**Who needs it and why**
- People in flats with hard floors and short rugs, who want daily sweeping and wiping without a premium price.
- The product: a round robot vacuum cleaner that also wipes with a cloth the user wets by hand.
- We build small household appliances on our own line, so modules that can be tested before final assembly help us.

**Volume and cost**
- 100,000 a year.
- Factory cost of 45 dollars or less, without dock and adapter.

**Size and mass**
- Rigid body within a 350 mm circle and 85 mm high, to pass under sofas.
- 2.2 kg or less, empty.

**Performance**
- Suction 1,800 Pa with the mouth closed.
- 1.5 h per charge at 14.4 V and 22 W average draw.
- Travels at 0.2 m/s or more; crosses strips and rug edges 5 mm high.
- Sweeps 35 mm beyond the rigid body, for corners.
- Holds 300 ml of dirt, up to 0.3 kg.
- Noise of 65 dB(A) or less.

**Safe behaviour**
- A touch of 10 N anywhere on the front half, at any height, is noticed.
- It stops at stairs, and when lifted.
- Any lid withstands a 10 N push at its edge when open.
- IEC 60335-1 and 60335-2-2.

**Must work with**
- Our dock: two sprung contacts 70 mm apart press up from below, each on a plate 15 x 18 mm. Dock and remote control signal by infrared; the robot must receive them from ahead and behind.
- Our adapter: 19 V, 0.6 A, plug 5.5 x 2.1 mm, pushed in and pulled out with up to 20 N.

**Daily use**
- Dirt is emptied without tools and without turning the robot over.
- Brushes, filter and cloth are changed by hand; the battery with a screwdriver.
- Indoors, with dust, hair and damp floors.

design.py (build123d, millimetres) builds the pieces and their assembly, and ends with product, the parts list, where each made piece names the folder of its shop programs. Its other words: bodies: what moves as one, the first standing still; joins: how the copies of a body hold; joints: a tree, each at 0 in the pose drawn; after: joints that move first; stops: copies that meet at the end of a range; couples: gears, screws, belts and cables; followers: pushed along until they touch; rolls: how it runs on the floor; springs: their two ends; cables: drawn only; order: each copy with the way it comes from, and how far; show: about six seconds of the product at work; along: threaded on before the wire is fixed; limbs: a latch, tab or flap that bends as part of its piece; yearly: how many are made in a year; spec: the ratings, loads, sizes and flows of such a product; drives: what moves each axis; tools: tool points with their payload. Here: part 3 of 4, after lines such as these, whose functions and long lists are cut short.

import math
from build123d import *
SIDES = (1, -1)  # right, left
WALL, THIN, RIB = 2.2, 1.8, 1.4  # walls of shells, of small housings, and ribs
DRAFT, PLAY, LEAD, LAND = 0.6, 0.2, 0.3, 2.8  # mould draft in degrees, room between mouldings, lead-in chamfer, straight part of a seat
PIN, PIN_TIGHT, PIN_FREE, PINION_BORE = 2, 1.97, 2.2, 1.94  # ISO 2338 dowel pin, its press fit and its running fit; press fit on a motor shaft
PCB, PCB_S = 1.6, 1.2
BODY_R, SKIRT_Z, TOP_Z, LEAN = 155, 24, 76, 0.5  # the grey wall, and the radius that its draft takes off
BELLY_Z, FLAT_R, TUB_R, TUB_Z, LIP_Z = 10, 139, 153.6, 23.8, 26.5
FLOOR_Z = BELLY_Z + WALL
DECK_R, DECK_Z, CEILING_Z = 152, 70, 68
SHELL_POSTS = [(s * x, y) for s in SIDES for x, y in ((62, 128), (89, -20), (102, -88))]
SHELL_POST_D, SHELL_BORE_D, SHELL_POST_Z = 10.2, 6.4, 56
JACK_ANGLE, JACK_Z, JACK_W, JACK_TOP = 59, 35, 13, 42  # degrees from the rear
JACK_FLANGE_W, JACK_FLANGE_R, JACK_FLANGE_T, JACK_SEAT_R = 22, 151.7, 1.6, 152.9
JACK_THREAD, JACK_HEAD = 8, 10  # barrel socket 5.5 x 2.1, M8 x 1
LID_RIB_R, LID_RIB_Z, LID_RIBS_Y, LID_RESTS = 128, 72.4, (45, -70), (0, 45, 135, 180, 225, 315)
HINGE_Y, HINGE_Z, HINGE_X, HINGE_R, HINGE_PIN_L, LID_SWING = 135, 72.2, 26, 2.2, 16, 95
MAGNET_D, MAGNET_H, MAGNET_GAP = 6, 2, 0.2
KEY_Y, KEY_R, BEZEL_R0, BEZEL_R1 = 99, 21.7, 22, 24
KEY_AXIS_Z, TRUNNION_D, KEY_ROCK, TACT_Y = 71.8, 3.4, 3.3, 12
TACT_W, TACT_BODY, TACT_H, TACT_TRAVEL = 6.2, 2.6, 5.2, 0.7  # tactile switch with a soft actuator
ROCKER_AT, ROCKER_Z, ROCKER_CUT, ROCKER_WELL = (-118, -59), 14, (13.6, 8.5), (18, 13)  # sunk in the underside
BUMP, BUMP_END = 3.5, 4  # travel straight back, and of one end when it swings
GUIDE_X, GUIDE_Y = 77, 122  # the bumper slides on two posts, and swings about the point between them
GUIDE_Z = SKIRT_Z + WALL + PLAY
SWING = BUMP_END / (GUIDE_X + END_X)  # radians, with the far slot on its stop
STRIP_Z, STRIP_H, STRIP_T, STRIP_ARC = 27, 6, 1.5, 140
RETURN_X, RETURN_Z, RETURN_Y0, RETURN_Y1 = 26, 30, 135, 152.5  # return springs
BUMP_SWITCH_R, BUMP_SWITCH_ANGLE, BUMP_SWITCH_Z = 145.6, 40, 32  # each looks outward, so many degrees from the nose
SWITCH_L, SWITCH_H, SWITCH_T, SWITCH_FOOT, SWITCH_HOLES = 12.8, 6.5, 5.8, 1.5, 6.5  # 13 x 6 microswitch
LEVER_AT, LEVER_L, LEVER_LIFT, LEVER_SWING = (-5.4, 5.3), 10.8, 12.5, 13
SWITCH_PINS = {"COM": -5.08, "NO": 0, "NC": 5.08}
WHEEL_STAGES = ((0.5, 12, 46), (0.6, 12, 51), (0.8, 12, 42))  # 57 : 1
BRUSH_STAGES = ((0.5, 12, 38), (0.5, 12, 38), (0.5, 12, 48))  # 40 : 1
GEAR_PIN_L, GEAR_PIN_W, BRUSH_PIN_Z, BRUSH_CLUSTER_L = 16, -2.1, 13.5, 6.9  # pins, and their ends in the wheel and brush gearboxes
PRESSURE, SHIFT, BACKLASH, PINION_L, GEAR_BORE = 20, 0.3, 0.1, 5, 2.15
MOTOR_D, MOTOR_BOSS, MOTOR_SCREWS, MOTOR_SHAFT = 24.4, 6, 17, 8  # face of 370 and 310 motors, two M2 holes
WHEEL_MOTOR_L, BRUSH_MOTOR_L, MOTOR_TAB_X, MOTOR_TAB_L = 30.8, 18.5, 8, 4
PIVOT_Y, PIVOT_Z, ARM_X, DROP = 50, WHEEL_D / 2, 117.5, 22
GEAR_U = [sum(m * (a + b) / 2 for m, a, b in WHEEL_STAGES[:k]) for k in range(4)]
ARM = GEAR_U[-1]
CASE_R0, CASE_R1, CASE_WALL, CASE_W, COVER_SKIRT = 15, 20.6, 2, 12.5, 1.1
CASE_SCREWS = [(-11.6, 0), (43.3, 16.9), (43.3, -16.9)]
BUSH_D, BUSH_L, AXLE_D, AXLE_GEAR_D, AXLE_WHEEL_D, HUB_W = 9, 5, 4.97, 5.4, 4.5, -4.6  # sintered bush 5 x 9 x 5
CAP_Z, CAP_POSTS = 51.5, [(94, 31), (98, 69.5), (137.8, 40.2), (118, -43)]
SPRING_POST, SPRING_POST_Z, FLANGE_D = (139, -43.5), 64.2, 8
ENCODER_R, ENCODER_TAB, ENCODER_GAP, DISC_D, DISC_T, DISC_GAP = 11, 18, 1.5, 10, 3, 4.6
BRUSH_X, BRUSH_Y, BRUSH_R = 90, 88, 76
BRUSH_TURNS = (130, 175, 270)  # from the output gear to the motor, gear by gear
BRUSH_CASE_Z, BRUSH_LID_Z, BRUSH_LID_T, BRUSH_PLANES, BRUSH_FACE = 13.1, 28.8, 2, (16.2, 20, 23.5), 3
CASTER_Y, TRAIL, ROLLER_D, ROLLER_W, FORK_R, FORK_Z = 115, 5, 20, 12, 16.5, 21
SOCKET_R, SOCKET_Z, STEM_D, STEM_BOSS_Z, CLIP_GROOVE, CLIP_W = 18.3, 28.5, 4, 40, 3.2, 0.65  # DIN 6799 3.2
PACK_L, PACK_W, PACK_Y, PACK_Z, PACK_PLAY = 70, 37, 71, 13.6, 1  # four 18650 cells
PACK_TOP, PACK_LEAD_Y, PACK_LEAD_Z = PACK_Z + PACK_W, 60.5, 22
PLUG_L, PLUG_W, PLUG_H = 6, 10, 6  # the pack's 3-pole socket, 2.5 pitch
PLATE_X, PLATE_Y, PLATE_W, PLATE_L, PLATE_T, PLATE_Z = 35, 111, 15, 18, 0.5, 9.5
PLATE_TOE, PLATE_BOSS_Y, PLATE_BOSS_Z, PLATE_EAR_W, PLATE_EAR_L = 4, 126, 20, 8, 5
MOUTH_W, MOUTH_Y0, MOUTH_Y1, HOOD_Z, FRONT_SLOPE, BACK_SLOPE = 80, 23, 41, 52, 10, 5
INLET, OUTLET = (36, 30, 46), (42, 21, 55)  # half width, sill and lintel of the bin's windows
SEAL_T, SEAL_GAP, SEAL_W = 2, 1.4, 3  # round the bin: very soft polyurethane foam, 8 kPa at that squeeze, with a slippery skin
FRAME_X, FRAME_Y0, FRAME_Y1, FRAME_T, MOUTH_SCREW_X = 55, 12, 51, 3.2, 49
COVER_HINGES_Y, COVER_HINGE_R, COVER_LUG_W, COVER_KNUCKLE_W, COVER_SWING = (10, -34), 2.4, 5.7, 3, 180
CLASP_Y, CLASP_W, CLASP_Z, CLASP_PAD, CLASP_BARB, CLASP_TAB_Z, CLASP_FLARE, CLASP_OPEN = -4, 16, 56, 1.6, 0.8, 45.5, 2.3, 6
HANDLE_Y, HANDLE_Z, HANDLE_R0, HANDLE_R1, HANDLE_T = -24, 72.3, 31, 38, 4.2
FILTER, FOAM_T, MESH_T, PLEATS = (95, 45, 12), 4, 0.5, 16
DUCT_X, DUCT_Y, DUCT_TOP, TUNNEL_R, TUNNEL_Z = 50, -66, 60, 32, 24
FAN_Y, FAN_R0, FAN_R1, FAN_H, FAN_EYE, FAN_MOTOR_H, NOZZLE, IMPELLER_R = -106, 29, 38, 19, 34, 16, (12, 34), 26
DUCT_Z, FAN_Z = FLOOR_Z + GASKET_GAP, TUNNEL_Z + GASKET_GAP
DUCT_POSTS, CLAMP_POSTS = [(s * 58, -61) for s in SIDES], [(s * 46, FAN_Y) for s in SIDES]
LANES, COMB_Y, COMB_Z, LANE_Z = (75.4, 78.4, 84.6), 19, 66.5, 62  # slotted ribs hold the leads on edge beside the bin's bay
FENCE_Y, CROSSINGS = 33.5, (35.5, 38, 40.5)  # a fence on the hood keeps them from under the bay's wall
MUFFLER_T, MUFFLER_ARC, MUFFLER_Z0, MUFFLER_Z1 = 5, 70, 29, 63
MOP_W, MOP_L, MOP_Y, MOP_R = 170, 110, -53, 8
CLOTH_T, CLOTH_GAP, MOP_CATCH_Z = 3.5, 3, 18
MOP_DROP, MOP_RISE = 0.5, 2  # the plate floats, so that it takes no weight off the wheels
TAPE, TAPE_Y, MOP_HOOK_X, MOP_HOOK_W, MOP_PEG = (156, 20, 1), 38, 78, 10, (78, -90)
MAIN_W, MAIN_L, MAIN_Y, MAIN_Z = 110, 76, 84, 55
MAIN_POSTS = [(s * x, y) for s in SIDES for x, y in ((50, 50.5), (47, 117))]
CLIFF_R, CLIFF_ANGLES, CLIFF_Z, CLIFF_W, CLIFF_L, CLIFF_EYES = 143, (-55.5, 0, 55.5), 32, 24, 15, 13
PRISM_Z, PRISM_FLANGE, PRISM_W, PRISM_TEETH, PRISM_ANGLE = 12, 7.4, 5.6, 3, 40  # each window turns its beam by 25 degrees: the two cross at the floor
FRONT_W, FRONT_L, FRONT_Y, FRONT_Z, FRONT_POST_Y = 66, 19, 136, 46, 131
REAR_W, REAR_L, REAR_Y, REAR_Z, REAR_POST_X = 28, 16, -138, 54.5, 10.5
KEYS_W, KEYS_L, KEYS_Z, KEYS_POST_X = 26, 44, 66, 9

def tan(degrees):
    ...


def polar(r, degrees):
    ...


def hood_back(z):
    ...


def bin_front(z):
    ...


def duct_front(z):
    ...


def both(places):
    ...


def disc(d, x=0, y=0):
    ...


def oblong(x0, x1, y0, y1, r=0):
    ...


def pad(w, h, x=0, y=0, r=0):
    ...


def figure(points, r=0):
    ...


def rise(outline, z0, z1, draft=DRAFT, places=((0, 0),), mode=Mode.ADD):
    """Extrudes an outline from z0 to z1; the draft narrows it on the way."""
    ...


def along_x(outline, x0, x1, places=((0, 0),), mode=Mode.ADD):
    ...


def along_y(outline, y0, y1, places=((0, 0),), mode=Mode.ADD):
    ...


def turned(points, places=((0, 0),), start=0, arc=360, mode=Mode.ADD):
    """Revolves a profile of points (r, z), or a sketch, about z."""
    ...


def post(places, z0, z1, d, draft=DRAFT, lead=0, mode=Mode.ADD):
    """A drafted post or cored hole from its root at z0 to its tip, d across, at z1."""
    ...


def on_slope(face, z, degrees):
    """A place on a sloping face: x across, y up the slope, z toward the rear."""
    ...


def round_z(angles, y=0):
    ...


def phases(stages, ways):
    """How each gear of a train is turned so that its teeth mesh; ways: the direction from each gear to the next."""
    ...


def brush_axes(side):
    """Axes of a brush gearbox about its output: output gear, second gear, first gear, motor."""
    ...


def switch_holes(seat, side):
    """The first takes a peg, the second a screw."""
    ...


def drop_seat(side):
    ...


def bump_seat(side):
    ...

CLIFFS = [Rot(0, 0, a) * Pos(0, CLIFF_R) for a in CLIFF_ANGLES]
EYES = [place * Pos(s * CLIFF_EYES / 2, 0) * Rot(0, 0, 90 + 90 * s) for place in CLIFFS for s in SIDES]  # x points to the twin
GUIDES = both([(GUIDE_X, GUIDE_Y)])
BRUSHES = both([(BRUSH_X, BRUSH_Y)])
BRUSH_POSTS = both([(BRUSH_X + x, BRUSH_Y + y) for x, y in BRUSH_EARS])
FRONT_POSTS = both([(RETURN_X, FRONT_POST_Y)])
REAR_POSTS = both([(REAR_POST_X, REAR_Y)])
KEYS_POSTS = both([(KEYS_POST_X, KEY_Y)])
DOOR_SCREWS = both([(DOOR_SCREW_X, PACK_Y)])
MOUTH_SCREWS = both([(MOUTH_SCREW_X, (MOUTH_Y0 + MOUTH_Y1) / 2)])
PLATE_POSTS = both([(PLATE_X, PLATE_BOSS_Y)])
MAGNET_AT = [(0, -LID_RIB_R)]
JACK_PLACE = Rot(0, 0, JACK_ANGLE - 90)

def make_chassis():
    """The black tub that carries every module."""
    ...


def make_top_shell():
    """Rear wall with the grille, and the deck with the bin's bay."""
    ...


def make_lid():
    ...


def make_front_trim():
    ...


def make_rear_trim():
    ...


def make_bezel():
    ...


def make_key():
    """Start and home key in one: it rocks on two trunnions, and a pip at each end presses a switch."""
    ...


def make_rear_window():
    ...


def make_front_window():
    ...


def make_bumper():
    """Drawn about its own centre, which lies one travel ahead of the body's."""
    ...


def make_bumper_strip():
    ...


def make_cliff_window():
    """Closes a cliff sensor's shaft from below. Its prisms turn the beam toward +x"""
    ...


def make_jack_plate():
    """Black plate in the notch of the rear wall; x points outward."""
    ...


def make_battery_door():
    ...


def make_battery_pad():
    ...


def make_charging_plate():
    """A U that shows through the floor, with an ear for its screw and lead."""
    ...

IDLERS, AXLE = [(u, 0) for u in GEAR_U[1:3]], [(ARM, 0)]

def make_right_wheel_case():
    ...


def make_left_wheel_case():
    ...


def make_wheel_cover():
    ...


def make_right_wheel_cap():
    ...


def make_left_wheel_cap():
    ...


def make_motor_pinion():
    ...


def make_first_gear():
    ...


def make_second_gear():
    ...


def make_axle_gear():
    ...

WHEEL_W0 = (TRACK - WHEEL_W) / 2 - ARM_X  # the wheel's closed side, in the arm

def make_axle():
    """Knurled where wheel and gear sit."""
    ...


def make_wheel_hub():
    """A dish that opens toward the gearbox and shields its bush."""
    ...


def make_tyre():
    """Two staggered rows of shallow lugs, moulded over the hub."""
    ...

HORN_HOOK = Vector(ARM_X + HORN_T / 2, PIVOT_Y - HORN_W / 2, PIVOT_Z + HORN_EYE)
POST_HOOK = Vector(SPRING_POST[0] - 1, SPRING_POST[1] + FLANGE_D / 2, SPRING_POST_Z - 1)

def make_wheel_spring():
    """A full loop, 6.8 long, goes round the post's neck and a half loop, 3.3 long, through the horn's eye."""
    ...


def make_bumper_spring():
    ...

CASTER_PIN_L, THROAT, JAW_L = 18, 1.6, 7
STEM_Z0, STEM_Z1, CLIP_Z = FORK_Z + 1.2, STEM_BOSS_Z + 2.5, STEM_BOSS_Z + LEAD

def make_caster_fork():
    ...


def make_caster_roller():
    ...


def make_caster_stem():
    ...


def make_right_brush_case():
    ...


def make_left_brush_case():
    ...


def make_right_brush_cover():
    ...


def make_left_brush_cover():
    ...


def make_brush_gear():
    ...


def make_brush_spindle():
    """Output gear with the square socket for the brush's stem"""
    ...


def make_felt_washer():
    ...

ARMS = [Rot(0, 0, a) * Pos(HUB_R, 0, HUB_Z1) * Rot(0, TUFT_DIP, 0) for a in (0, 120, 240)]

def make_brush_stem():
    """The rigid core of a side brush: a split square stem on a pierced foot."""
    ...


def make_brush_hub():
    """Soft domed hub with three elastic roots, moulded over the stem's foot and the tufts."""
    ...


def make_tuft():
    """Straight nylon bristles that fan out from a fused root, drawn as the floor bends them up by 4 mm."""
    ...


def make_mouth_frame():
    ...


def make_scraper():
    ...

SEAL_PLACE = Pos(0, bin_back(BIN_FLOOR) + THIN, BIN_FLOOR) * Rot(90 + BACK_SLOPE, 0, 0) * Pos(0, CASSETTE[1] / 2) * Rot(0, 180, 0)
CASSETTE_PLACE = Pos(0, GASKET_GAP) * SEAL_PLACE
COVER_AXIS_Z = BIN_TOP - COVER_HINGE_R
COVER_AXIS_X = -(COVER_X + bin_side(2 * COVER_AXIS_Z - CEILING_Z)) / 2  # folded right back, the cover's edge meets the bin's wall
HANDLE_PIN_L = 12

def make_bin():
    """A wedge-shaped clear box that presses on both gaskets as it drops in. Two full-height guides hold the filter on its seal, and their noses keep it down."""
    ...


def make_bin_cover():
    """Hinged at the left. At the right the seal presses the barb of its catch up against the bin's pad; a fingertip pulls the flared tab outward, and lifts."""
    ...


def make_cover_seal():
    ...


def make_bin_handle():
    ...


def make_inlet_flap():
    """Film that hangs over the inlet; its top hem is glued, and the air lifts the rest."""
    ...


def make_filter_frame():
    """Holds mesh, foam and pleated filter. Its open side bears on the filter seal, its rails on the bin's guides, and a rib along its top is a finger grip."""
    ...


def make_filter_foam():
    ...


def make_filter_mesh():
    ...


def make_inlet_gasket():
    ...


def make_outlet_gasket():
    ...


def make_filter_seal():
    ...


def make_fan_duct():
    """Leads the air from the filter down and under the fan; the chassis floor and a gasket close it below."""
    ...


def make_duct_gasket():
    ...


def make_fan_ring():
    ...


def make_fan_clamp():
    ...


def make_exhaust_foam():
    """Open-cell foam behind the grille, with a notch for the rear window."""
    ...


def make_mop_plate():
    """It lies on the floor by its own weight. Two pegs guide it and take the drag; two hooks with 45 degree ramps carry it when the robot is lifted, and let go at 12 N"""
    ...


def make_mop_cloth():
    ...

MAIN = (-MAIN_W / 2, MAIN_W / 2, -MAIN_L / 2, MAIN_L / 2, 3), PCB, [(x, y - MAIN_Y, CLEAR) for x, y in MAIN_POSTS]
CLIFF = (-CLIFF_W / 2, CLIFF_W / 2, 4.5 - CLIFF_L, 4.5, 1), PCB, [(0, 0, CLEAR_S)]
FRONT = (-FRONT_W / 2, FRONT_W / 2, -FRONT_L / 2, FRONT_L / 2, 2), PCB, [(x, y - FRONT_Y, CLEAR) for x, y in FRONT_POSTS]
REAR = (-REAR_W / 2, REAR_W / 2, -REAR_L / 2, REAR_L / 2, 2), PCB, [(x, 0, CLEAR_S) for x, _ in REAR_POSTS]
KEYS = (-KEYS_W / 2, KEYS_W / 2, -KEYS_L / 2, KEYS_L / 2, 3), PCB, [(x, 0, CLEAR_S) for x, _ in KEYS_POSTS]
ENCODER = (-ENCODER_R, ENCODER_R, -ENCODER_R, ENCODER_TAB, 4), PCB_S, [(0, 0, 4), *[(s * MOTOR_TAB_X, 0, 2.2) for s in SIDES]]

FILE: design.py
def board(outline, thickness, holes):
    with BuildPart() as laminate:
        rise(oblong(*outline), 0, thickness, 0)
        for x, y, d in holes:
            rise(disc(d, x, y), 0, thickness, 0, mode=Mode.SUBTRACT)
    return laminate.part


def make_main_board():
    return board(*MAIN)


def make_cliff_board():
    return board(*CLIFF)


def make_front_board():
    return board(*FRONT)


def make_rear_board():
    return board(*REAR)


def make_key_board():
    return board(*KEYS)


def make_encoder_board():
    return board(*ENCODER)


# ---------------------------------------------------------------- bought parts


def can_motor(length):
    """The face lies on z = 0 and the shaft points to +z."""
    with BuildPart() as motor:
        r = MOTOR_D / 2
        turned([(1.02, 1.5), (MOTOR_BOSS / 2, 1.5), (MOTOR_BOSS / 2, 0), (r - 0.6, 0), (r, -0.6), (r, 2.5 - length), (r - 0.4, 2.5 - length), (r - 0.4, -length),
                (MOTOR_BOSS / 2, -length), (MOTOR_BOSS / 2, -length - ENCODER_GAP), (1.02, -length - ENCODER_GAP)])
        rise(pad(0.4, 2), -length, -length - MOTOR_TAB_L, 0, both([(MOTOR_TAB_X, 0)]))
        rise(disc(2), 0, -3, 0, [(0, s * MOTOR_SCREWS / 2) for s in SIDES], Mode.SUBTRACT)
    return motor.part


def dowel(d, z0, z1):
    with BuildPart() as pin:
        turned([(0, z0), (d / 2 - PLAY, z0), (d / 2, z0 + PLAY), (d / 2, z1 - PLAY), (d / 2 - PLAY, z1), (0, z1)])
    return pin.part


def sleeve(d0, d1, length):
    with BuildPart() as ring:
        turned(oblong(d0 / 2, d1 / 2, 0, length))
        chamfer([e for e in ring.edges().filter_by(GeomType.CIRCLE) if e.radius > d1 / 2 - 0.01], min(LEAD, length / 4))
    return ring.part


def screw(d, length, head, height, sunk=False, point=0.8):
    """Cross-recessed screw; the shank points to -z."""
    top = [(d / 2, d / 2 - head / 2), (head / 2, 0), (0, 0)] if sunk else [(d / 2, 0), (head / 2, 0), (head / 2, 0.5 * height), (0.95 * d, 0.55 * height), (0.6 * d, height), (0, height)]
    with BuildPart() as part:
        turned([(0, -length), (d / 2 - point * d / 2, -length), (d / 2, point * d - length), *top])
        rise(pad(d, 0.22 * d), height, height - 0.45 * d, 0, round_z((0, 90)), Mode.SUBTRACT)
    return part.part


def make_e_clip():
    with BuildPart() as clip:
        rise(disc(7) - disc(CLIP_GROOVE) - oblong(0, 4, -1.3, 1.3), 0, 0.6, 0)
    return clip.part


def make_jack():
    with BuildPart() as jack:
        turned([(0, -13), (3.25, -13), (3.25, -8), (JACK_THREAD / 2, -8), (JACK_THREAD / 2, 0), (JACK_HEAD / 2, 0), (JACK_HEAD / 2, 2), (2.9, 2), (2.9, -7), (1, -7), (1, 1), (0, 1)])
    return jack.part


def make_jack_nut():
    with BuildPart() as nut:
        with BuildSketch():
            RegularPolygon(6.5, 6, major_radius=False)
            Circle(JACK_THREAD / 2, mode=Mode.SUBTRACT)
        extrude(amount=4)
    return nut.part


def make_battery():
    """Four cells, two by two, in a shrink sleeve, with the protection board and its socket at one end."""
    r = PACK_W / 4
    with BuildPart() as pack:
        along_x(pad(PACK_W, PACK_W, r=r), -PACK_L / 2, PACK_L / 2)
        chamfer([e for f in pack.faces().filter_by(Axis.X) for e in f.edges()], 1)
        along_x(disc(2 * r, 0, PACK_W / 2 + r - 0.8), -PACK_L / 2, PACK_L / 2, [Rot(a, 0, 0) for a in range(0, 360, 90)], Mode.SUBTRACT)
        along_x(pad(PLUG_W, PLUG_H, PACK_LEAD_Y - PACK_Y, PACK_LEAD_Z - PACK_Z - PACK_W / 2), PACK_L / 2, PACK_L / 2 + PLUG_L)
    return pack.part


def volute(inset):
    """A spiral that opens clockwise into the nozzle."""
    spiral = [polar(FAN_R1 - inset - (FAN_R1 - FAN_R0) * a / 294, a) for a in range(0, 295, 21)]
    with BuildSketch() as outline:
        with BuildLine():
            Spline(*spiral)
            Polyline(spiral[-1], (NOZZLE[0] + inset, spiral[-1][1]), (NOZZLE[0] + inset, -NOZZLE[1] - inset), (FAN_R1 - inset, -NOZZLE[1] - inset), spiral[0])
        make_face()
    return outline.sketch


def make_fan_housing():
    with BuildPart() as fan:
        rise(volute(0), 0, FAN_H, 0)
        rise(volute(1.5), 1.5, FAN_H - 1.5, 0, mode=Mode.SUBTRACT)
        post([(0, 0)], 0, -2, FAN_EYE - 0.2, 0)
        post([(0, 0)], -2, 1.5, FAN_EYE - 4, 0, mode=Mode.SUBTRACT)
        post([(0, 0)], FAN_H, FAN_H + FAN_MOTOR_H, FAN_EYE - 0.2, 0, 1)
        post([(0, 0)], FAN_H - 1.5, FAN_H + FAN_MOTOR_H - 2, 3.06, 0, mode=Mode.SUBTRACT)
    return fan.part


def make_fan_impeller():
    with BuildPart() as impeller:
        turned([(0, 9), (3, 9), (6, FAN_H - 4), (IMPELLER_R, FAN_H - 4), (IMPELLER_R, FAN_H - 2.5), (1.5, FAN_H - 2.5), (1.5, FAN_H + FAN_MOTOR_H - 2.1), (0, FAN_H + FAN_MOTOR_H - 2.1)])
        with BuildSketch() as blade:
            with BuildLine():
                ThreePointArc(polar(11, 0), polar(18, 26), polar(IMPELLER_R - 0.2, 46))
                Line(polar(IMPELLER_R - 0.2, 46), polar(IMPELLER_R - 0.2, 49))
                ThreePointArc(polar(IMPELLER_R - 0.2, 49), polar(18, 31), polar(11, 7))
                Line(polar(11, 7), polar(11, 0))
            make_face()
        rise(blade.sketch, 3, FAN_H - 4, 0, round_z(range(0, 360, 40)))
    return impeller.part


def make_filter():
    """Pleated fine filter in a card frame."""
    w, h, depth = FILTER
    folds = [((k / PLEATS / 2 - 0.5) * (w - 1), 0.4 + k % 2 * (depth - 1.8)) for k in range(2 * PLEATS + 1)]
    with BuildPart() as pleats:
        rise(pad(w, h) - pad(w - 2, h - 2), 0, depth, 0)
        along_y(figure(folds + [(x, z + 1) for x, z in folds[::-1]]), 0.5 - h / 2, h / 2 - 0.5)
    return pleats.part


def make_hook_tape():
    with BuildPart() as tape:
        rise(pad(*TAPE[:2]), 0, TAPE[2], 0)
    return tape.part


def make_microswitch():
    """Lies on a broad side, the origin between its holes; the lever is at +y."""
    with BuildPart() as case:
        rise(oblong(-SWITCH_L / 2, SWITCH_L / 2, -SWITCH_FOOT, SWITCH_H - SWITCH_FOOT, 0.4), -SWITCH_T / 2, SWITCH_T / 2, 0)
        rise(disc(PIN), -SWITCH_T / 2, SWITCH_T / 2, 0, switch_holes(Pos(), 1), Mode.SUBTRACT)
        rise(disc(1.8, *LEVER_AT), -SWITCH_T / 2, SWITCH_T / 2, 0)
        rise(disc(1.9, *LEVER_AT), -1.7, 1.7, 0, mode=Mode.SUBTRACT)
        rise(disc(0.9, *LEVER_AT), -SWITCH_T / 2, SWITCH_T / 2, 0, mode=Mode.SUBTRACT)
        rise(oblong(-0.25, 0.25, -SWITCH_FOOT - 3.5, -SWITCH_FOOT), -0.6, 0.6, 0, [(x, 0) for x in SWITCH_PINS.values()])
    return case.part


def make_microswitch_lever():
    with BuildPart() as lever:
        rise(disc(1.2) + oblong(0, LEVER_L, -0.15, 0.15), -1.6, 1.6, 0, [Pos(*LEVER_AT) * Rot(0, 0, LEVER_LIFT)])
        rise(disc(0.8, *LEVER_AT), -SWITCH_T / 2, SWITCH_T / 2, 0)
    return lever.part


def make_tact_switch():
    with BuildPart() as body:
        rise(pad(TACT_W, TACT_W), 0, TACT_BODY, 0)
        rise(pad(TACT_W + 0.6, 0.6), 0, 1, 0, [(0, s * 2) for s in SIDES])
        rise(disc(3.2), 0.8, TACT_BODY, 0, mode=Mode.SUBTRACT)
    return body.part


def make_power_switch():
    """Snap-in rocker switch 15 x 10.5; the panel's face lies on z = 0."""
    with BuildPart() as housing:
        rise(pad(15, 10.5, r=1), 0, 1.5, 0)
        rise(pad(13.2, 8.2), -10.5, 0, 0)
        along_y(figure([(6.55, -1.6), (7.3, -2.4), (6.55, -6.8)]), -1.9, 1.9, round_z((0, 180)))
        rise(pad(11.2, 6.8), -4, 1.5, 0, mode=Mode.SUBTRACT)
        along_y(disc(1.3, 0, 0.75), -3.85, 3.85, mode=Mode.SUBTRACT)
        rise(pad(0.8, 2.8), -16.5, -10.5, 0, [(0, 0), (5, 0)])
    return housing.part


def make_power_rocker():
    with BuildPart() as rocker:
        tip = [Pos(0, 0, 0.75) * Rot(0, -11, 0)]
        along_y(disc(10.9) & figure([(0, 1.05), (5.45, 2.1), (5.45, -2), (-5.45, -2), (-5.45, 2.1)]), -3.25, 3.25, tip)
        along_y(disc(1.2), -3.8, 3.8, tip)
    return rocker.part


# ---------------------------------------------------------------- places

FLIP = Rot(180, 0, 0)
NAMES = ("right", "left")
MODULES = [Location(Plane((s * ARM_X, PIVOT_Y, PIVOT_Z), (0, -1, 0), (s, 0, 0))) for s in SIDES]
WHEEL_PHASES = phases(WHEEL_STAGES, (0, 0, 0))
PINION_W = CASE_WALL + 0.5
BRUSH_MOTOR_Z = BRUSH_LID_Z + BRUSH_LID_T
BRUSH_POSE = 25
ENCODERS = [m * Pos(0, 0, -WHEEL_MOTOR_L - ENCODER_GAP) * Rot(0, 0, 90 - 90 * s) * FLIP for m, s in zip(MODULES, SIDES)]
DROP_SWITCHES = [drop_seat(s) * Pos(0, 0, CAP_Z + 2 + SWITCH_T / 2) * Rot(0, 90 - 90 * s, 0) for s in SIDES]
BUMP_SWITCHES = [bump_seat(s) * Pos(0, 0, BUMP_SWITCH_Z + SWITCH_T / 2) * Rot(0, 90 + 90 * s, 0) for s in SIDES]
SWITCH_SCREWS = [switch_holes(seat(s), s)[1] * Pos(0, 0, z + SWITCH_T) for seat, z in ((drop_seat, CAP_Z + 2), (bump_seat, BUMP_SWITCH_Z)) for s in SIDES]
SWITCHES = DROP_SWITCHES + BUMP_SWITCHES
TACTS = [Pos(0, KEY_Y + s * TACT_Y, KEYS_Z) for s in SIDES]
ROCKER = Pos(*ROCKER_AT, ROCKER_Z) * FLIP
JACK = JACK_PLACE * Pos(JACK_SEAT_R, 0, JACK_Z) * Rot(0, 90, 0)
FLAP_PLACE = Pos(0, -THIN) * on_slope(bin_front, INLET[2], FRONT_SLOPE)
BOARDS = {"main": Pos(0, MAIN_Y, MAIN_Z), "front": Pos(0, FRONT_Y, FRONT_Z), "rear": Pos(0, REAR_Y, REAR_Z) * Rot(0, 0, 180), "keys": Pos(0, KEY_Y, KEYS_Z - PCB) * Rot(0, 0, 180)}
CLIFF_BOARDS = [place * Pos(0, 0, CLIFF_Z) for place in CLIFFS]


def brush_train(side):
    """Places in the plan of output gear, second gear, first gear and motor, each turned into mesh."""
    ways = [90 + side * (way + 90) for way in BRUSH_TURNS[::-1]]
    turn = [BRUSH_POSE * side + 90 - 90 * side]
    for (_, pinion, wheel), way in zip(BRUSH_STAGES[::-1], ways[::-1]):
        turn.append(way - (180 - (way + 180 - turn[-1]) * wheel) / pinion)
    return [Pos(side * BRUSH_X + x, BRUSH_Y + y) * Rot(0, 0, a) for (x, y), a in zip(brush_axes(side), turn)]


TRAINS = [brush_train(s) for s in SIDES]
BRUSH_MOTORS = [Pos(train[3].position) * Pos(0, 0, BRUSH_MOTOR_Z) * Rot(0, 0, 90) * FLIP for train in TRAINS]


def point(place, *at):
    return [round(v, 3) for v in (place * Pos(*at)).position]


def mirrored(side, *points):
    return [(side * x, y, z) for x, y, z in points]


def hooks(side):
    return [Vector(side * p.X, p.Y, p.Z) for p in (POST_HOOK, HORN_HOOK)]


def down(places, z):
    """Screws that go in from above."""
    return [Pos(x, y, z) for x, y in places]


def up(places, z):
    return [Pos(x, y, z) * FLIP for x, y in places]


# ---------------------------------------------------------------- leads

POWER, SIGNAL = (2.5, 1.4), (1.25, 1)  # pitch of the socket, and the wire's diameter
PH_THICK, PH_THIN = (2, POWER[1]), (2, SIGNAL[1])  # JST PH, on either wire
ZH = (1.5, SIGNAL[1])  # JST ZH: low and narrow, beside the swing of the lid's tails
SOCKET_DEPTH = {POWER: 7.6, SIGNAL: 4.7, PH_THICK: 6.25, PH_THIN: 6.25, ZH: 4}  # from the pins to the board's edge
# Sockets of the main board: the edge's outward direction, the place along it, the kind, and the nets of its pins (None: an empty pin).
# Sockets of one series and pin count have one pin-out, so that a lead does no harm in any socket that it fits
SOCKETS = {
    "battery": (0, PACK_LEAD_Y, POWER, ("VBAT", "NTC", "GND")),
    **{f"{name} {what}": (90 - 90 * s, y, kind, [net.format(name[0].upper()) for net in nets]) for name, s in zip(NAMES, SIDES) for what, y, kind, nets in (
        ("wheel", 72, SIGNAL, ("{}_M1", "{}_M2", "+3V3", "{}_HALL", "GND")), ("brush", BRUSH_Y, PH_THIN, ("VM", "{}_BRUSH")),
        ("cliff", 99, SIGNAL, ("+3V3", "CLIFF_K", "{}_CLIFF", "GND")), ("bumper", 107, SIGNAL, ("{}_BUMP", "GND")))},
    "right plate": (90, 38, ZH, ("VPLATE", None)), "left plate": (90, -38, ZH, (None, "GND")),
    "front cliff": (90, 11, SIGNAL, ("+3V3", "CLIFF_K", "F_CLIFF", "GND")),
    "front": (90, 0, SIGNAL, ("+3V3", "IR_L", "IR_R", "WALL", "CLIFF_K", "GND")),
    "keys": (270, 13, PH_THIN, ("KEY_HOME", "KEY_START", "LAMP", "GND")),
    "right drop": (270, 40, SIGNAL, ("R_DROP", "GND")), "left drop": (270, -40, SIGNAL, ("L_DROP", "GND")),
    "jack": (270, 28, PH_THICK, ("VJACK", None, "GND")), "switch": (270, -29, POWER, ("VFUSE", "VM")),
    "fan": (270, -15, POWER, ("VM", "FAN_PWM", "FAN_FG", "GND")), "rear": (270, -2, SIGNAL, ("+3V3", "IR_B", "GND")),
}
# Middle of the socket's pins on each small board
CLIFF_SOCKET, FRONT_SOCKET, REAR_SOCKET, KEYS_SOCKET, ENCODER_SOCKET = (0, -6.5), (0, -5.5), (0, -4.5), (0, KEYS_L / 2 - 4.7), (0, 13.3)
LEAD_Z = MAIN_Z + PCB + 2
COLOURS = ("red", "yellow", "white", "blue", "green")


def socket_at(name):
    way, along, kind, _ = SOCKETS[name]
    dx, dy = (round(v) for v in polar(1, way))
    return (dx * (MAIN_W / 2 - SOCKET_DEPTH[kind]), along) if dx else (along, MAIN_Y + dy * (MAIN_L / 2 - SOCKET_DEPTH[kind]))


def wire(corners, d, colour, end_body):
    """One wire through its corners, each rounded."""
    through = [(corners[0], corners[1] - corners[0])]
    for a, b, c in zip(corners, corners[1:], corners[2:]):
        u, v = (b - a).normalized(), (c - b).normalized()
        cut = min(max(4 * d * tan(u.get_angle(v) / 2), 2 * d), 0.48 * (b - a).length, 0.48 * (c - b).length)
        through += [(b - u * cut, u), (b + v * cut, v)]
    through.append((corners[-1], corners[-1] - corners[-2]))
    body = lambda k: end_body if k >= len(through) - 1 else "body"
    return {"d": d, "finish": f"{colour} plastic", "through": [[body(k), [round(x, 2) for x in p], [round(x, 3) for x in way.normalized()]] for k, (p, way) in enumerate(through)]}


def harness(name, corners, ends=None, end_body="body", twist=()):
    """The wires from a socket of the main board, side by side along the corners, and on edge at the height of the combs; ends: a terminal for each;
    twist: degrees that the lead turns along each of its last stretches, so that pin 1 meets pin 1."""
    way, _, (pitch, d), nets = SOCKETS[name]
    pins = [pitch * (k - (len(nets) - 1) / 2) for k, net in enumerate(nets) if net]
    count = len(pins)
    across = [Vector(polar(1, way + 90))]
    path = [Vector(*socket_at(name), LEAD_Z) + across[0] * sum(pins) / count, *map(Vector, corners)]
    offsets = [across[0]]
    turns = [0] * (len(corners) - len(twist)) + list(twist)
    for a, b, c, turn in zip(path, path[1:], path[2:], turns):
        u, v = (b - a).normalized(), (c - b).normalized()
        across[-1] = across[-1].rotate(Axis((0, 0, 0), u), turn)
        slide = across[-1].dot(v) / (1 + u.dot(v))
        offsets.append(across[-1] - u * slide)
        across.append(across[-1] - (u + v) * slide)
    offsets.append(across[-1].rotate(Axis((0, 0, 0), path[-1] - path[-2]), turns[-1]))
    offsets = [Vector(0, 0, 1) if p.Z == LANE_Z else offset for p, offset in zip(path, offsets)]
    ends = ends and sorted(map(Vector, ends), key=across[-1].dot)
    wires = []
    for k in range(count):
        lane = [p + offset * (k - (count - 1) / 2) * (d + 0.1) for p, offset in zip(path, offsets)]
        if ends:
            lane[-1] = ends[k]
        wires.append(wire(lane, d, "black" if k == count - 1 and nets[k] != "VPLATE" else COLOURS[k], end_body))
    return wires


def side_leads(k):
    s, name = SIDES[k], NAMES[k]
    x, y, z = encoder = point(ENCODERS[k], *ENCODER_SOCKET, PCB_S + 1.8)
    cliff = point(CLIFF_BOARDS[2 * k], *CLIFF_SOCKET, PCB + 1)
    terminals = lambda place: [point(place, SWITCH_PINS[pin], -SWITCH_FOOT - 3.4, 0) for pin in ("COM", "NO")]
    bump = point(BUMP_SWITCHES[k], SWITCH_PINS["COM"] / 2, -SWITCH_FOOT - 4.5, 0)
    tabs = [point(BRUSH_MOTORS[k], t * MOTOR_TAB_X, 0, -BRUSH_MOTOR_L - MOTOR_TAB_L + 0.5) for t in SIDES]
    ear = PLATE_BOSS_Y + PLATE_EAR_L - 1
    return [
        *harness(f"{name} wheel", [(s * 71, 72, LEAD_Z), (s * 71, y, LEAD_Z + 3), (x, y, LEAD_Z + 3), encoder], end_body=f"{name} arm"),
        *harness(f"{name} drop", mirrored(s, (40, 41, LEAD_Z), (84, 41, LEAD_Z), (84, 26, 57.4), (98, 26, 57.4), (105.5, 27.5, 56.4)), terminals(DROP_SWITCHES[k])),
        *harness(f"{name} brush", mirrored(s, (60, BRUSH_Y, LEAD_Z), (68, BRUSH_Y, 55)), tabs),
        *harness(f"{name} cliff", [(s * 76, 99, LEAD_Z), (*cliff[:2], LEAD_Z), cliff], twist=[s * 38] * 3),
        *harness(f"{name} bumper", [(s * 64, 107, LEAD_Z), (*bump[:2], LEAD_Z), (*bump[:2], bump[2] + 4), bump], terminals(BUMP_SWITCHES[k])),
        *harness(f"{name} plate", mirrored(s, (38, ear, LEAD_Z), (38, ear, PLATE_BOSS_Z + PLATE_T))),
    ]


def lane(name, k, side, end):
    """Corners of a lead that passes before the fence and runs back through the k-th slot of the combs, to y = end."""
    x, y = socket_at(name)[0], CROSSINGS[k]
    return [(x, y, LEAD_Z), (x + side * 22, y, LANE_Z), (side * LANES[k], y, LANE_Z), (side * LANES[k], end, LANE_Z)]


def leads():
    cliff = point(CLIFF_BOARDS[1], *CLIFF_SOCKET, PCB + 1)
    front, rear, keys = point(BOARDS["front"], *FRONT_SOCKET, PCB + 1), point(BOARDS["rear"], *REAR_SOCKET, PCB + 1), point(BOARDS["keys"], *KEYS_SOCKET, -1.8)
    cliff_x, keys_x, jack, loop_z = socket_at("front cliff")[0], socket_at("keys")[0], point(JACK, 0, 0, -27), CEILING_Z - 1.5
    # The only lead to the top shell: its loop lets the shell be held 100 mm up while it is plugged in
    service_loop = [(keys_x, 40, LEAD_Z), (keys_x, 40, loop_z), (keys_x, 52, loop_z), (-48, 52, loop_z), *[(x, 65, loop_z - 2) for x in range(-48, 1, 12)], (0, 75, keys[2])]
    rocker = [point(ROCKER, x, 0, -16) for x in (0, 5)]
    return [
        *side_leads(0), *side_leads(1),
        *harness("battery", [(65, PACK_LEAD_Y, LEAD_Z), (65, PACK_LEAD_Y, PACK_LEAD_Z), (PACK_L / 2 + PLUG_L, PACK_LEAD_Y, PACK_LEAD_Z)]),
        *harness("front cliff", [(cliff_x, 124.5, LEAD_Z), (cliff_x, 124.5, 42.5), (cliff_x, cliff[1], 42.5), (0, cliff[1], 42.5), cliff], twist=(-30, -30, -30, 0)),
        *harness("front", [(0, front[1], LEAD_Z), front]),
        *harness("keys", [*service_loop, keys], twist=(45, 45, 45, 45, 0, 0)),
        *harness("jack", [*lane("jack", 2, 1, -26), (*jack[:2], LEAD_Z), jack, point(JACK, 0, 0, -13)]),
        *harness("switch", [*lane("switch", 2, -1, -26), (-100, -52, LEAD_Z), point(ROCKER, 2.5, 0, -36), point(ROCKER, 2.5, 0, -16)], rocker),
        *harness("fan", [*lane("fan", 1, -1, -62), (-52, -86, 59), (-36, FAN_Y, 57), (-FAN_EYE / 2, FAN_Y, 57)]),
        *harness("rear", [*lane("rear", 0, -1, -48), (-LANES[0], -70, 50), (-50, -128, 50), (-25, rear[1], 64.5), (0, rear[1], 64.5), rear], twist=(-45, -45, 0, 0)),
    ]


if __name__ == "__main__":
    gear_pin, lid_pin, handle_pin, bush = dowel(PIN, 0, GEAR_PIN_L), dowel(PIN, 0, HINGE_PIN_L), dowel(PIN, 0, HANDLE_PIN_L), sleeve(5, BUSH_D, BUSH_L)
    screw_6, screw_9, screw_13, screw_small = screw(2.9, 6.5, 5.5, 2.4), screw(2.9, 9.5, 5.5, 2.4), screw(2.9, 13, 5.5, 2.4), screw(2.2, 6.5, 4.2, 1.8)
    screw_sunk, screw_flange = screw(2.9, 9.5, 5.5, 0, sunk=True), screw(2.9, 8, FLANGE_D, 2.2)
    screw_motor, screw_tiny = screw(2, 4, 4, 1.6, point=0.2), screw(1.7, 10, 3.2, 1.4)
    wheel_motor, wheel_shaft = can_motor(WHEEL_MOTOR_L), dowel(PIN, -WHEEL_MOTOR_L - DISC_GAP - DISC_T, MOTOR_SHAFT)
    brush_motor, brush_shaft = can_motor(BRUSH_MOTOR_L), dowel(PIN, -BRUSH_MOTOR_L - 1, MOTOR_SHAFT)
    pinion, first_gear, second_gear, axle_gear, axle = make_motor_pinion(), make_first_gear(), make_second_gear(), make_axle_gear(), make_axle()
    wheel_cover, wheel_hub, tyre, wheel_spring = make_wheel_cover(), make_wheel_hub(), make_tyre(), make_wheel_spring()
    brush_gear, spindle, brush_hub, tuft, felt = make_brush_gear(), make_brush_spindle(), make_brush_hub(), make_tuft(), make_felt_washer()
    switch, lever, tact, plunger = make_microswitch(), make_microswitch_lever(), make_tact_switch(), dowel(3, TACT_BODY - 1, TACT_H)
    encoder, encoder_disc, cliff_board = make_encoder_board(), sleeve(PIN_TIGHT, DISC_D, DISC_T), make_cliff_board()
    plate, bumper_spring, fan_ring, tape, magnet = make_charging_plate(), make_bumper_spring(), make_fan_ring(), make_hook_tape(), dowel(MAGNET_D, 0, MAGNET_H)
    brush_stem, cliff_window = make_brush_stem(), make_cliff_window()
    geared = lambda m, k, w: m * Pos(GEAR_U[k], 0, w) * Rot(0, 0, WHEEL_PHASES[k])
    assembly = Compound(children=[
        Location() * make_chassis(),  # Chassis-1
        Location() * make_top_shell(),  # Top shell-1
        Location() * make_front_trim(),  # Front trim-1
        Rot(0, 0, 180) * make_rear_trim(),  # Rear trim-1
        Location() * make_rear_window(),  # Rear window-1
        Pos(0, KEY_Y) * make_bezel(),  # Bezel-1
        Pos(0, KEY_Y) * make_key(),  # Key-1
        Location() * make_lid(),  # Lid-1
        *[Pos(x - HINGE_PIN_L / 2, HINGE_Y, HINGE_Z) * Rot(0, 90, 0) * lid_pin for x, _ in both([(HINGE_X, 0)])],  # Lid pin
        *[place * magnet for z in (LID_RIB_Z - MAGNET_GAP / 2 - MAGNET_H, LID_RIB_Z + MAGNET_GAP / 2) for place in down(MAGNET_AT, z)],  # Magnet
        *[place * screw_9 for place in up(SHELL_POSTS, SHELL_POST_Z - WALL)],  # Shell screw
        JACK_PLACE * make_jack_plate(),  # Jack plate-1
        JACK * make_jack(),  # Jack-1
        JACK * Pos(0, 0, JACK_FLANGE_R - JACK_FLANGE_T - JACK_SEAT_R - 4) * make_jack_nut(),  # Jack nut-1
        ROCKER * make_power_switch(),  # Power switch-1
        ROCKER * make_power_rocker(),  # Power rocker-1
        Pos(0, BUMP) * make_bumper(),  # Bumper-1
        Pos(0, BUMP) * make_front_window(),  # Front window-1
        Pos(0, BUMP, STRIP_Z) * Rot(0, 0, 90 - STRIP_ARC / 2) * make_bumper_strip(),  # Bumper strip-1
        *[Pos(s * RETURN_X, RETURN_Y0, RETURN_Z) * Rot(-90, 0, 0) * bumper_spring for s in SIDES],  # Bumper spring
        *[place * screw_flange for place in down(GUIDES, GUIDE_Z)],  # Bumper screw
        *[place * switch for place in SWITCHES],  # Microswitch
        *[place * lever for place in SWITCHES],  # Microswitch lever
        *[place * screw_tiny for place in SWITCH_SCREWS],  # Switch screw
        MODULES[0] * make_right_wheel_case(),  # Right wheel case-1
        MODULES[1] * make_left_wheel_case(),  # Left wheel case-1
        *[m * wheel_cover for m in MODULES],  # Wheel cover
        *[m * place * screw_small for m in MODULES for place in down(CASE_SCREWS, CASE_W + CASE_WALL)],  # Case screw
        *[m * wheel_motor for m in MODULES],  # Wheel motor
        *[m * wheel_shaft for m in MODULES],  # Wheel motor shaft
        *[m * Pos(0, s * MOTOR_SCREWS / 2, CASE_WALL) * screw_motor for m in MODULES for s in SIDES],  # Motor screw
        *[place * encoder for place in ENCODERS],  # Encoder board
        *[m * Pos(0, 0, -WHEEL_MOTOR_L - DISC_GAP - DISC_T) * encoder_disc for m in MODULES],  # Encoder disc
        *[geared(m, 0, PINION_W) * pinion for m in MODULES],  # Motor pinion
        *[geared(m, 1, CASE_WALL + 1) * first_gear for m in MODULES],  # First gear
        *[geared(m, 2, CASE_W - 0.5) * FLIP * second_gear for m in MODULES],  # Second gear
        *[geared(m, 3, 0) * axle_gear for m in MODULES],  # Axle gear
        *[m * place * gear_pin for m in MODULES for place in down(IDLERS, GEAR_PIN_W)],  # Gear pin
        *[m * Pos(ARM, 0, w) * bush for m in MODULES for w in (CASE_WALL - BUSH_L, CASE_W)],  # Bush
        *[m * Pos(ARM, 0) * axle for m in MODULES],  # Axle
        *[m * Pos(ARM, 0, WHEEL_W0) * wheel_hub for m in MODULES],  # Wheel hub
        *[m * Pos(ARM, 0, WHEEL_W0) * tyre for m in MODULES],  # Tyre
        Location() * make_right_wheel_cap(),  # Right wheel cap-1
        Location() * make_left_wheel_cap(),  # Left wheel cap-1
        *[place * screw_9 for place in down(both(CAP_POSTS), CAP_Z + 2)],  # Cap screw
        *[Location(Plane(a, z_dir=b - a)) * wheel_spring for a, b in map(hooks, SIDES)],  # Wheel spring
        *[place * screw_flange for place in down(both([SPRING_POST]), SPRING_POST_Z)],  # Spring screw
        Pos(0, CASTER_Y) * make_caster_fork(),  # Caster fork-1
        Pos(0, CASTER_Y) * make_caster_stem(),  # Caster stem-1
        Pos(0, CASTER_Y, CLIP_Z) * make_e_clip(),  # Caster clip-1
        Pos(0, CASTER_Y - TRAIL, ROLLER_D / 2) * Rot(0, 90, 0) * make_caster_roller(),  # Caster roller-1
        Pos(-CASTER_PIN_L / 2, CASTER_Y - TRAIL, ROLLER_D / 2) * Rot(0, 90, 0) * dowel(PIN, 0, CASTER_PIN_L),  # Caster pin-1
        Pos(BRUSHES[0]) * make_right_brush_case(),  # Right brush case-1
        Pos(BRUSHES[1]) * make_left_brush_case(),  # Left brush case-1

        Pos(BRUSHES[0]) * make_right_brush_cover(),  # Right brush cover-1
        Pos(BRUSHES[1]) * make_left_brush_cover(),  # Left brush cover-1
        *[place * screw_13 for place in down(BRUSH_POSTS, BRUSH_MOTOR_Z)],  # Brush screw
        *[place * brush_motor for place in BRUSH_MOTORS],  # Brush motor
        *[place * brush_shaft for place in BRUSH_MOTORS],  # Brush motor shaft
        *[place * Pos(0, s * MOTOR_SCREWS / 2, BRUSH_LID_T) * screw_motor for place in BRUSH_MOTORS for s in SIDES],  # Motor screw
        *[train[3] * Pos(0, 0, BRUSH_PLANES[2] - LEAD + PINION_L) * FLIP * pinion for train in TRAINS],  # Motor pinion
        *[train[k] * Pos(0, 0, BRUSH_PLANES[k] + BRUSH_FACE) * FLIP * brush_gear for train in TRAINS for k in (1, 2)],  # Brush gear
        *[train[k] * Pos(0, 0, BRUSH_PIN_Z) * gear_pin for train in TRAINS for k in (1, 2)],  # Gear pin
        *[train[0] * spindle for train in TRAINS],  # Brush spindle
        *[place * felt for place in down(BRUSHES, FLOOR_Z)],  # Felt washer
        *[train[0] * brush_stem for train in TRAINS],  # Brush stem
        *[train[0] * brush_hub for train in TRAINS],  # Brush hub
        *[train[0] * arm * tuft for train in TRAINS for arm in ARMS],  # Tuft
        Location() * make_mouth_frame(),  # Mouth frame-1
        Pos(0, MOUTH_Y0, BELLY_Z) * make_scraper(),  # Scraper-1
        *[place * screw_sunk for place in up(MOUTH_SCREWS, BELLY_Z - FRAME_T)],  # Mouth screw
        on_slope(hood_back, sum(INLET[1:]) / 2, FRONT_SLOPE) * make_inlet_gasket(),  # Inlet gasket-1
        on_slope(duct_front, sum(OUTLET[1:]) / 2, -BACK_SLOPE) * Rot(0, 180, 0) * make_outlet_gasket(),  # Outlet gasket-1
        Location() * make_bin(),  # Bin-1
        Location() * make_bin_cover(),  # Bin cover-1
        Pos(0, 0, CEILING_Z - SEAL_T) * make_cover_seal(),  # Cover seal-1
        *[Pos(COVER_AXIS_X, y - HANDLE_PIN_L / 2, COVER_AXIS_Z) * Rot(-90, 0, 0) * handle_pin for y in COVER_HINGES_Y],  # Cover pin
        Pos(0, HANDLE_Y, HANDLE_Z) * make_bin_handle(),  # Bin handle-1
        *[Pos(s * HANDLE_R0, HANDLE_Y, HANDLE_Z) * Rot(0, 90 * s, 0) * handle_pin for s in SIDES],  # Handle pin
        FLAP_PLACE * make_inlet_flap(),  # Inlet flap-1
        SEAL_PLACE * make_filter_seal(),  # Filter seal-1
        CASSETTE_PLACE * make_filter_frame(),  # Filter frame-1
        CASSETTE_PLACE * make_filter(),  # Fine filter-1
        CASSETTE_PLACE * Pos(0, 0, FILTER[2]) * make_filter_foam(),  # Filter foam-1
        CASSETTE_PLACE * Pos(0, 0, FILTER[2] + FOAM_T) * make_filter_mesh(),  # Filter mesh-1
        Pos(0, 0, FLOOR_Z) * make_duct_gasket(),  # Duct gasket-1
        Location() * make_fan_duct(),  # Fan duct-1
        *[place * screw_9 for place in down(DUCT_POSTS, TUNNEL_Z)],  # Duct screw
        *[Pos(0, FAN_Y, z) * fan_ring for z in (TUNNEL_Z, FAN_Z + FAN_H)],  # Fan ring
        Pos(0, FAN_Y, FAN_Z) * make_fan_housing(),  # Fan housing-1
        Pos(0, FAN_Y, FAN_Z) * make_fan_impeller(),  # Fan impeller-1
        Pos(0, FAN_Y) * make_fan_clamp(),  # Fan clamp-1
        *[place * screw_13 for place in down(CLAMP_POSTS, TUNNEL_Z + 2)],  # Clamp screw
        Rot(0, 0, 270 - MUFFLER_ARC / 2) * make_exhaust_foam(),  # Exhaust foam-1
        Pos(0, PACK_Y, PACK_Z + PACK_W / 2) * make_battery(),  # Battery-1
        Pos(0, PACK_Y, FLOOR_Z) * make_battery_pad(),  # Battery pad-1
        Location() * make_battery_door(),  # Battery door-1
        *[place * screw_sunk for place in up(DOOR_SCREWS, BELLY_Z)],  # Door screw
        *[place * plate for place in down(both([(PLATE_X, PLATE_Y)]), PLATE_Z)],  # Charging plate
        *[place * screw_6 for place in down(PLATE_POSTS, PLATE_BOSS_Z + PLATE_T)],  # Plate screw
        BOARDS["main"] * make_main_board(),  # Main board-1
        BOARDS["front"] * make_front_board(),  # Front board-1
        BOARDS["rear"] * make_rear_board(),  # Rear board-1
        BOARDS["keys"] * make_key_board(),  # Key board-1
        *[place * cliff_board for place in CLIFF_BOARDS],  # Cliff board
        *[place * Pos(0, 0, PRISM_Z) * cliff_window for place in EYES],  # Cliff window
        *[place * tact for place in TACTS],  # Key switch
        *[place * plunger for place in TACTS],  # Key switch button
        *[place * screw_9 for place in down(MAIN_POSTS, MAIN_Z + PCB) + down(FRONT_POSTS, FRONT_Z + PCB)],  # Board screw
        *[place * screw_small for place in [p * Pos(0, 0, PCB) for p in CLIFF_BOARDS] + down(REAR_POSTS, REAR_Z + PCB) + up(KEYS_POSTS, KEYS_Z - PCB)],  # Sensor screw
        Pos(0, MOP_Y) * make_mop_plate(),  # Mop plate-1
        *[Pos(0, MOP_Y + s * TAPE_Y, CLOTH_GAP) * tape for s in SIDES],  # Hook tape
        Pos(0, MOP_Y) * make_mop_cloth(),  # Mop cloth-1
    ])


# ---------------------------------------------------------------- product

X, Y, Z, BELOW = [1, 0, 0], [0, 1, 0], [0, 0, 1], [0, 0, -1]
GREY, LID_GREY, COPPER, BLACK, SMOKED, WHITE = "#5d6365 paint", "#4e5559 paint", "#8a5545 paint", "black plastic", "#15171a plastic", "white plastic"
POM = "acetal (POM)"
MADE = {
    "Chassis": ("ABS", BLACK), "Top shell": ("ABS", GREY), "Lid": ("ABS", LID_GREY), "Bumper": ("ABS", GREY),
    "Front trim": ("ABS", COPPER), "Rear trim": ("ABS", COPPER), "Bezel": ("ABS", COPPER),
    "Key": ("PC", SMOKED), "Rear window": ("PC", SMOKED), "Front window": ("PC", SMOKED), "Cliff window": ("PC", "clear"),
    **dict.fromkeys(("Jack plate", "Battery door", "Right wheel case", "Left wheel case", "Wheel cover", "Right wheel cap", "Left wheel cap", "Wheel hub",
                     "Mouth frame", "Fan duct", "Fan clamp", "Mop plate"), ("ABS", BLACK)),
    **dict.fromkeys(("First gear", "Axle gear", "Brush gear", "Caster roller"), (POM, WHITE)),
    **dict.fromkeys(("Motor pinion", "Second gear", "Brush spindle"), ("PA6", "#e8e0c8 plastic")),
    **dict.fromkeys(("Right brush case", "Left brush case", "Right brush cover", "Left brush cover", "Caster fork"), (POM, BLACK)),
    "Tyre": ("TPE", "dark grey rubber"), "Brush hub": ("TPU", BLACK), "Brush stem": ("PA6", BLACK),
    "Bin": ("ABS", "clear"), "Bin cover": ("ABS", "dark grey plastic"), "Bin handle": ("ABS", "orange plastic"), "Filter frame": ("ABS", "orange plastic"),
    **dict.fromkeys(("Bumper strip", "Scraper"), ("rubber EPDM", "black rubber")),
    **dict.fromkeys(("Inlet gasket", "Outlet gasket", "Duct gasket", "Filter seal", "Cover seal", "Fan ring", "Filter foam", "Exhaust foam", "Battery pad"), ("foam", "black foam")),
    "Inlet flap": ("PET", "clear"), "Filter mesh": ("fabric", "white fabric"), "Felt washer": ("felt", "grey felt"), "Mop cloth": ("fabric", "#0a6cc0 fabric"),
    **dict.fromkeys(("Axle", "Caster stem"), ("cold-heading steel C10C", "nickel")), "Charging plate": ("brass C260", "nickel"),
    **dict.fromkeys(("Wheel spring", "Bumper spring"), ("stainless steel 304", "stainless steel")),
    **dict.fromkeys(("Main board", "Front board", "Rear board", "Key board", "Cliff board", "Encoder board"), ("FR4", "green plastic")),
}
pieces = {name: {"folder": name.lower().replace(" ", "_"), "material": material, "finish": finish} for name, (material, finish) in MADE.items()}
pieces["Inlet flap"]["flexible"] = True


def unit(name, material, finish, grams, **more):
    return {"bought": name, "material": material, "finish": finish, "grams": grams, **more}


def tapping(name, length, start=0):
    return unit(name, "steel", "zinc steel", 0.5, threads=[{"male": True, "d": 2.9, "pitch": -1.1, "from": [0, 0, -start], "to": [0, 0, -length]}])


MOTOR_THREADS = [{"male": False, "d": 2, "pitch": 0.4, "from": [0, s * MOTOR_SCREWS / 2, 0], "to": [0, s * MOTOR_SCREWS / 2, -3]} for s in SIDES]
WHEEL_MOTOR, BRUSH_MOTOR = "brushed DC motor 370, 12 V 2 W, 4600 rpm, double shaft, knurled", "brushed DC motor 310, 12 V 1 W, 6000 rpm, knurled shaft"
BLOWER, MICROSWITCH = "brushless fan motor with impeller, volute and driver, 14.4 V 14 W, 16000 rpm, 1800 Pa", "snap-action lever switch 12.8 x 6.5 x 5.8, 1 A, solder pins, short lever, operating position 6.8 +- 0.8"
TACT, ROCKER_SWITCH = "soft-actuator tactile switch 6.2 x 6.2 x 5.2, surface mount, 5 N, 0.7 travel", "rectangular rocker switch 15 x 10.5, cut-out 13.5 x 8.5, 1-pole, 3 A"
pieces |= {
    **{name: {"bought": "TAPPING 2.9x9.5"} for name in ("Shell screw", "Cap screw", "Duct screw", "Board screw")},
    **{name: {"bought": "TAPPING 2.9x13"} for name in ("Brush screw", "Clamp screw")},
    **{name: {"bought": "TAPPING 2.2x6.5"} for name in ("Case screw", "Sensor screw")},
    **{name: tapping("flange-head tapping screw 2.9 x 8", 8) for name in ("Bumper screw", "Spring screw")},
    **{name: tapping("countersunk tapping screw ISO 7050 2.9 x 9.5", 9.5, 1.5) for name in ("Mouth screw", "Door screw")},
    "Plate screw": {"bought": "TAPPING 2.9x6.5"}, "Switch screw": {"bought": "TAPPING 1.7x10"},
    "Motor screw": unit("pan head screw ISO 7045 M2 x 4 with locking patch", "steel", "zinc steel", 0.2, threads=[{"male": True, "d": 2, "pitch": 0.4, "from": [0, 0, 0], "to": [0, 0, -4]}]),
    "Lid pin": unit("knurled hinge pin for plastics 2 x 16", "steel", "nickel", 0.4), **{name: unit("knurled hinge pin for plastics 2 x 12", "steel", "nickel", 0.3) for name in ("Handle pin", "Cover pin")},
    "Caster pin": {"bought": "ISO2338 2x18"}, "Gear pin": {"bought": "ISO2338 2x16"},
    "Caster clip": {"bought": "DIN6799 3.2"}, "Magnet": {"bought": "MAGNET 6x2"}, "Jack": {"bought": "JACK 5.5x2.1", "finish": BLACK}, "Jack nut": {"bought": "ISO4035 M8x1"},
    "Bush": unit("sintered bronze bush 5 x 9 x 5", "sintered bronze", "bronze", 1.45),
    "Wheel motor": unit(WHEEL_MOTOR, "steel", "zinc steel", 50, threads=MOTOR_THREADS), "Wheel motor shaft": unit(WHEEL_MOTOR, "steel", "steel", 1.1),
    "Brush motor": unit(BRUSH_MOTOR, "steel", "zinc steel", 27, threads=MOTOR_THREADS), "Brush motor shaft": unit(BRUSH_MOTOR, "steel", "steel", 0.7),
    "Encoder disc": unit("six-pole plastic-bonded encoder magnet 10 x 3, bore 2", "bonded ferrite", "dark grey plastic", 0.8),
    "Fan housing": unit(BLOWER, "pbt", BLACK, 105), "Fan impeller": unit(BLOWER, "pbt", "grey plastic", 15),
    "Battery": unit("lithium-ion battery pack 14.4 V 2.6 Ah, four 18650 cells, with protection board, thermistor and socket", "steel", "blue plastic", 195),
    "Fine filter": unit("pleated fine filter 95 x 45 x 12", "paper", "white paper", 6),
    "Tuft": unit("nylon bristle tuft, 0.2 filaments, 62 long", "PA6", "#8b8b86 plastic", 0.4, flexible=True),
    "Hook tape": unit("self-adhesive hook tape 20 wide", "fabric", "black fabric", 1.5),
    "Microswitch": unit(MICROSWITCH, "pbt", BLACK, 0.5), "Microswitch lever": unit(MICROSWITCH, "stainless steel 301", "stainless steel", 0.1),
    "Key switch": unit(TACT, "pa6", BLACK, 0.25), "Key switch button": unit(TACT, "pom", "grey plastic", 0.06),
    "Power switch": unit(ROCKER_SWITCH, "pa66", BLACK, 1.4), "Power rocker": unit(ROCKER_SWITCH, "pa66", BLACK, 0.5),
}


def copies(piece, count, k=0):
    """The k-th run of so many copies of a piece."""
    return [f"{piece}-{k * count + n + 1}" for n in range(count)]


def one(piece, k=0):
    return f"{piece}-{k + 1}"


def hinge(name, on, at, axis, **more):
    return {"name": name, "type": "hinge", "on": on, "moves": name, "at": list(at), "axis": axis, **more}


def slide(name, on, at, axis, travel, **more):
    return {**hinge(name, on, at, axis, **more), "type": "slide", "range": [0, travel]}


def fit(names, way=Z, travel=80):
    return {"put": [names] if isinstance(names, str) else names, "from": way, "travel": travel}


def group(name, first, *steps):
    return {"group": name, "steps": [{"put": [first]}, *steps]}


def mesh(follows, drive, stage, between):
    return {"follows": follows, "drive": drive, "ratio": -stage[2] / stage[1], "between": between}


BIN_LIFT = 66
bodies = {
    "body": ["Chassis-1"],
    "bumper": ["Bumper-1", "Front window-1", "Bumper strip-1"],
    "lid": ["Lid-1", "Magnet-2", *copies("Lid pin", 2)], "key": ["Key-1"], "power rocker": ["Power rocker-1"], "fan": ["Fan impeller-1"],
    "bin": ["Bin-1", "Inlet flap-1", "Filter seal-1", "Filter frame-1", "Fine filter-1", "Filter foam-1", "Filter mesh-1"],
    "bin cover": ["Bin cover-1", "Cover seal-1", *copies("Handle pin", 2), *copies("Cover pin", 2)], "bin handle": ["Bin handle-1"],
    "mop": ["Mop plate-1", "Mop cloth-1", *copies("Hook tape", 2)],
    "caster": ["Caster fork-1", "Caster stem-1", "Caster clip-1"], "caster roller": ["Caster roller-1", "Caster pin-1"],
}
joints = [
    # Struck ahead, the bumper slides back on both switches; struck more than 33 degrees aside, it swings on to the switch of that side only
    {**hinge("bumper", "body", (0, GUIDE_Y, SKIRT_Z), [0, -1, 0]), "type": "turn-slide", "about": Z,
     "range": {"slide": [0, BUMP], "turn": [-math.degrees(SWING), math.degrees(SWING)]}, "after": {"bumper.slide": SWING * GUIDE_X}},
    hinge("lid", "body", (0, HINGE_Y, HINGE_Z), [-1, 0, 0], range=[0, LID_SWING], holds_by="hand"),  # magnets hold it shut, and open it leans past centre
    hinge("key", "body", (0, KEY_Y, KEY_AXIS_Z), X, range=[-KEY_ROCK, KEY_ROCK], holds_by="hand"),  # its two switches centre it
    hinge("power rocker", "body", point(ROCKER, 0, 0, 0.75), [0, -1, 0], range=[0, 22], holds_by=["Power switch-1", "Power rocker-1"]),
    hinge("fan", "body", (0, FAN_Y, FAN_Z), BELOW),
    slide("bin", "body", (0, CLASP_Y, DECK_Z), Z, BIN_LIFT, comes_out=True, holds_by="hand", after={"lid": LID_SWING}),  # seated, its two gaskets grip it
    hinge("bin cover", "bin", (COVER_AXIS_X, 0, COVER_AXIS_Z), [0, -1, 0], range=[0, COVER_SWING], holds_by=["Bin cover-1", "Bin-1"], after={"lid": LID_SWING, "bin": BIN_LIFT, "bin catch": CLASP_OPEN}),
    hinge("bin handle", "bin cover", (0, HANDLE_Y, HANDLE_Z), X, range=[0, 180], holds_by="hand", after={"lid": LID_SWING}),
    {**slide("mop", "body", (0, MOP_Y, BELLY_Z), Z, MOP_RISE, holds_by="load", lifted=True), "range": [-MOP_DROP, MOP_RISE]},
    hinge("caster", "body", (0, CASTER_Y, SOCKET_Z), Z),  # greased, as are the gears and the arms' cradles
    hinge("caster roller", "caster", (0, CASTER_Y - TRAIL, ROLLER_D / 2), X),
]
stops = [{"joint": "bumper.slide", "at": at, "between": ["Bumper-1", "Chassis-1"]} for at in (0, BUMP)]
stops += [{"joint": "lid", "at": at, "between": ["Lid-1", "Top shell-1"]} for at in (0, LID_SWING)]
stops += [{"joint": "mop", "at": at, "between": ["Mop plate-1", "Chassis-1"]} for at in (-MOP_DROP, MOP_RISE)]
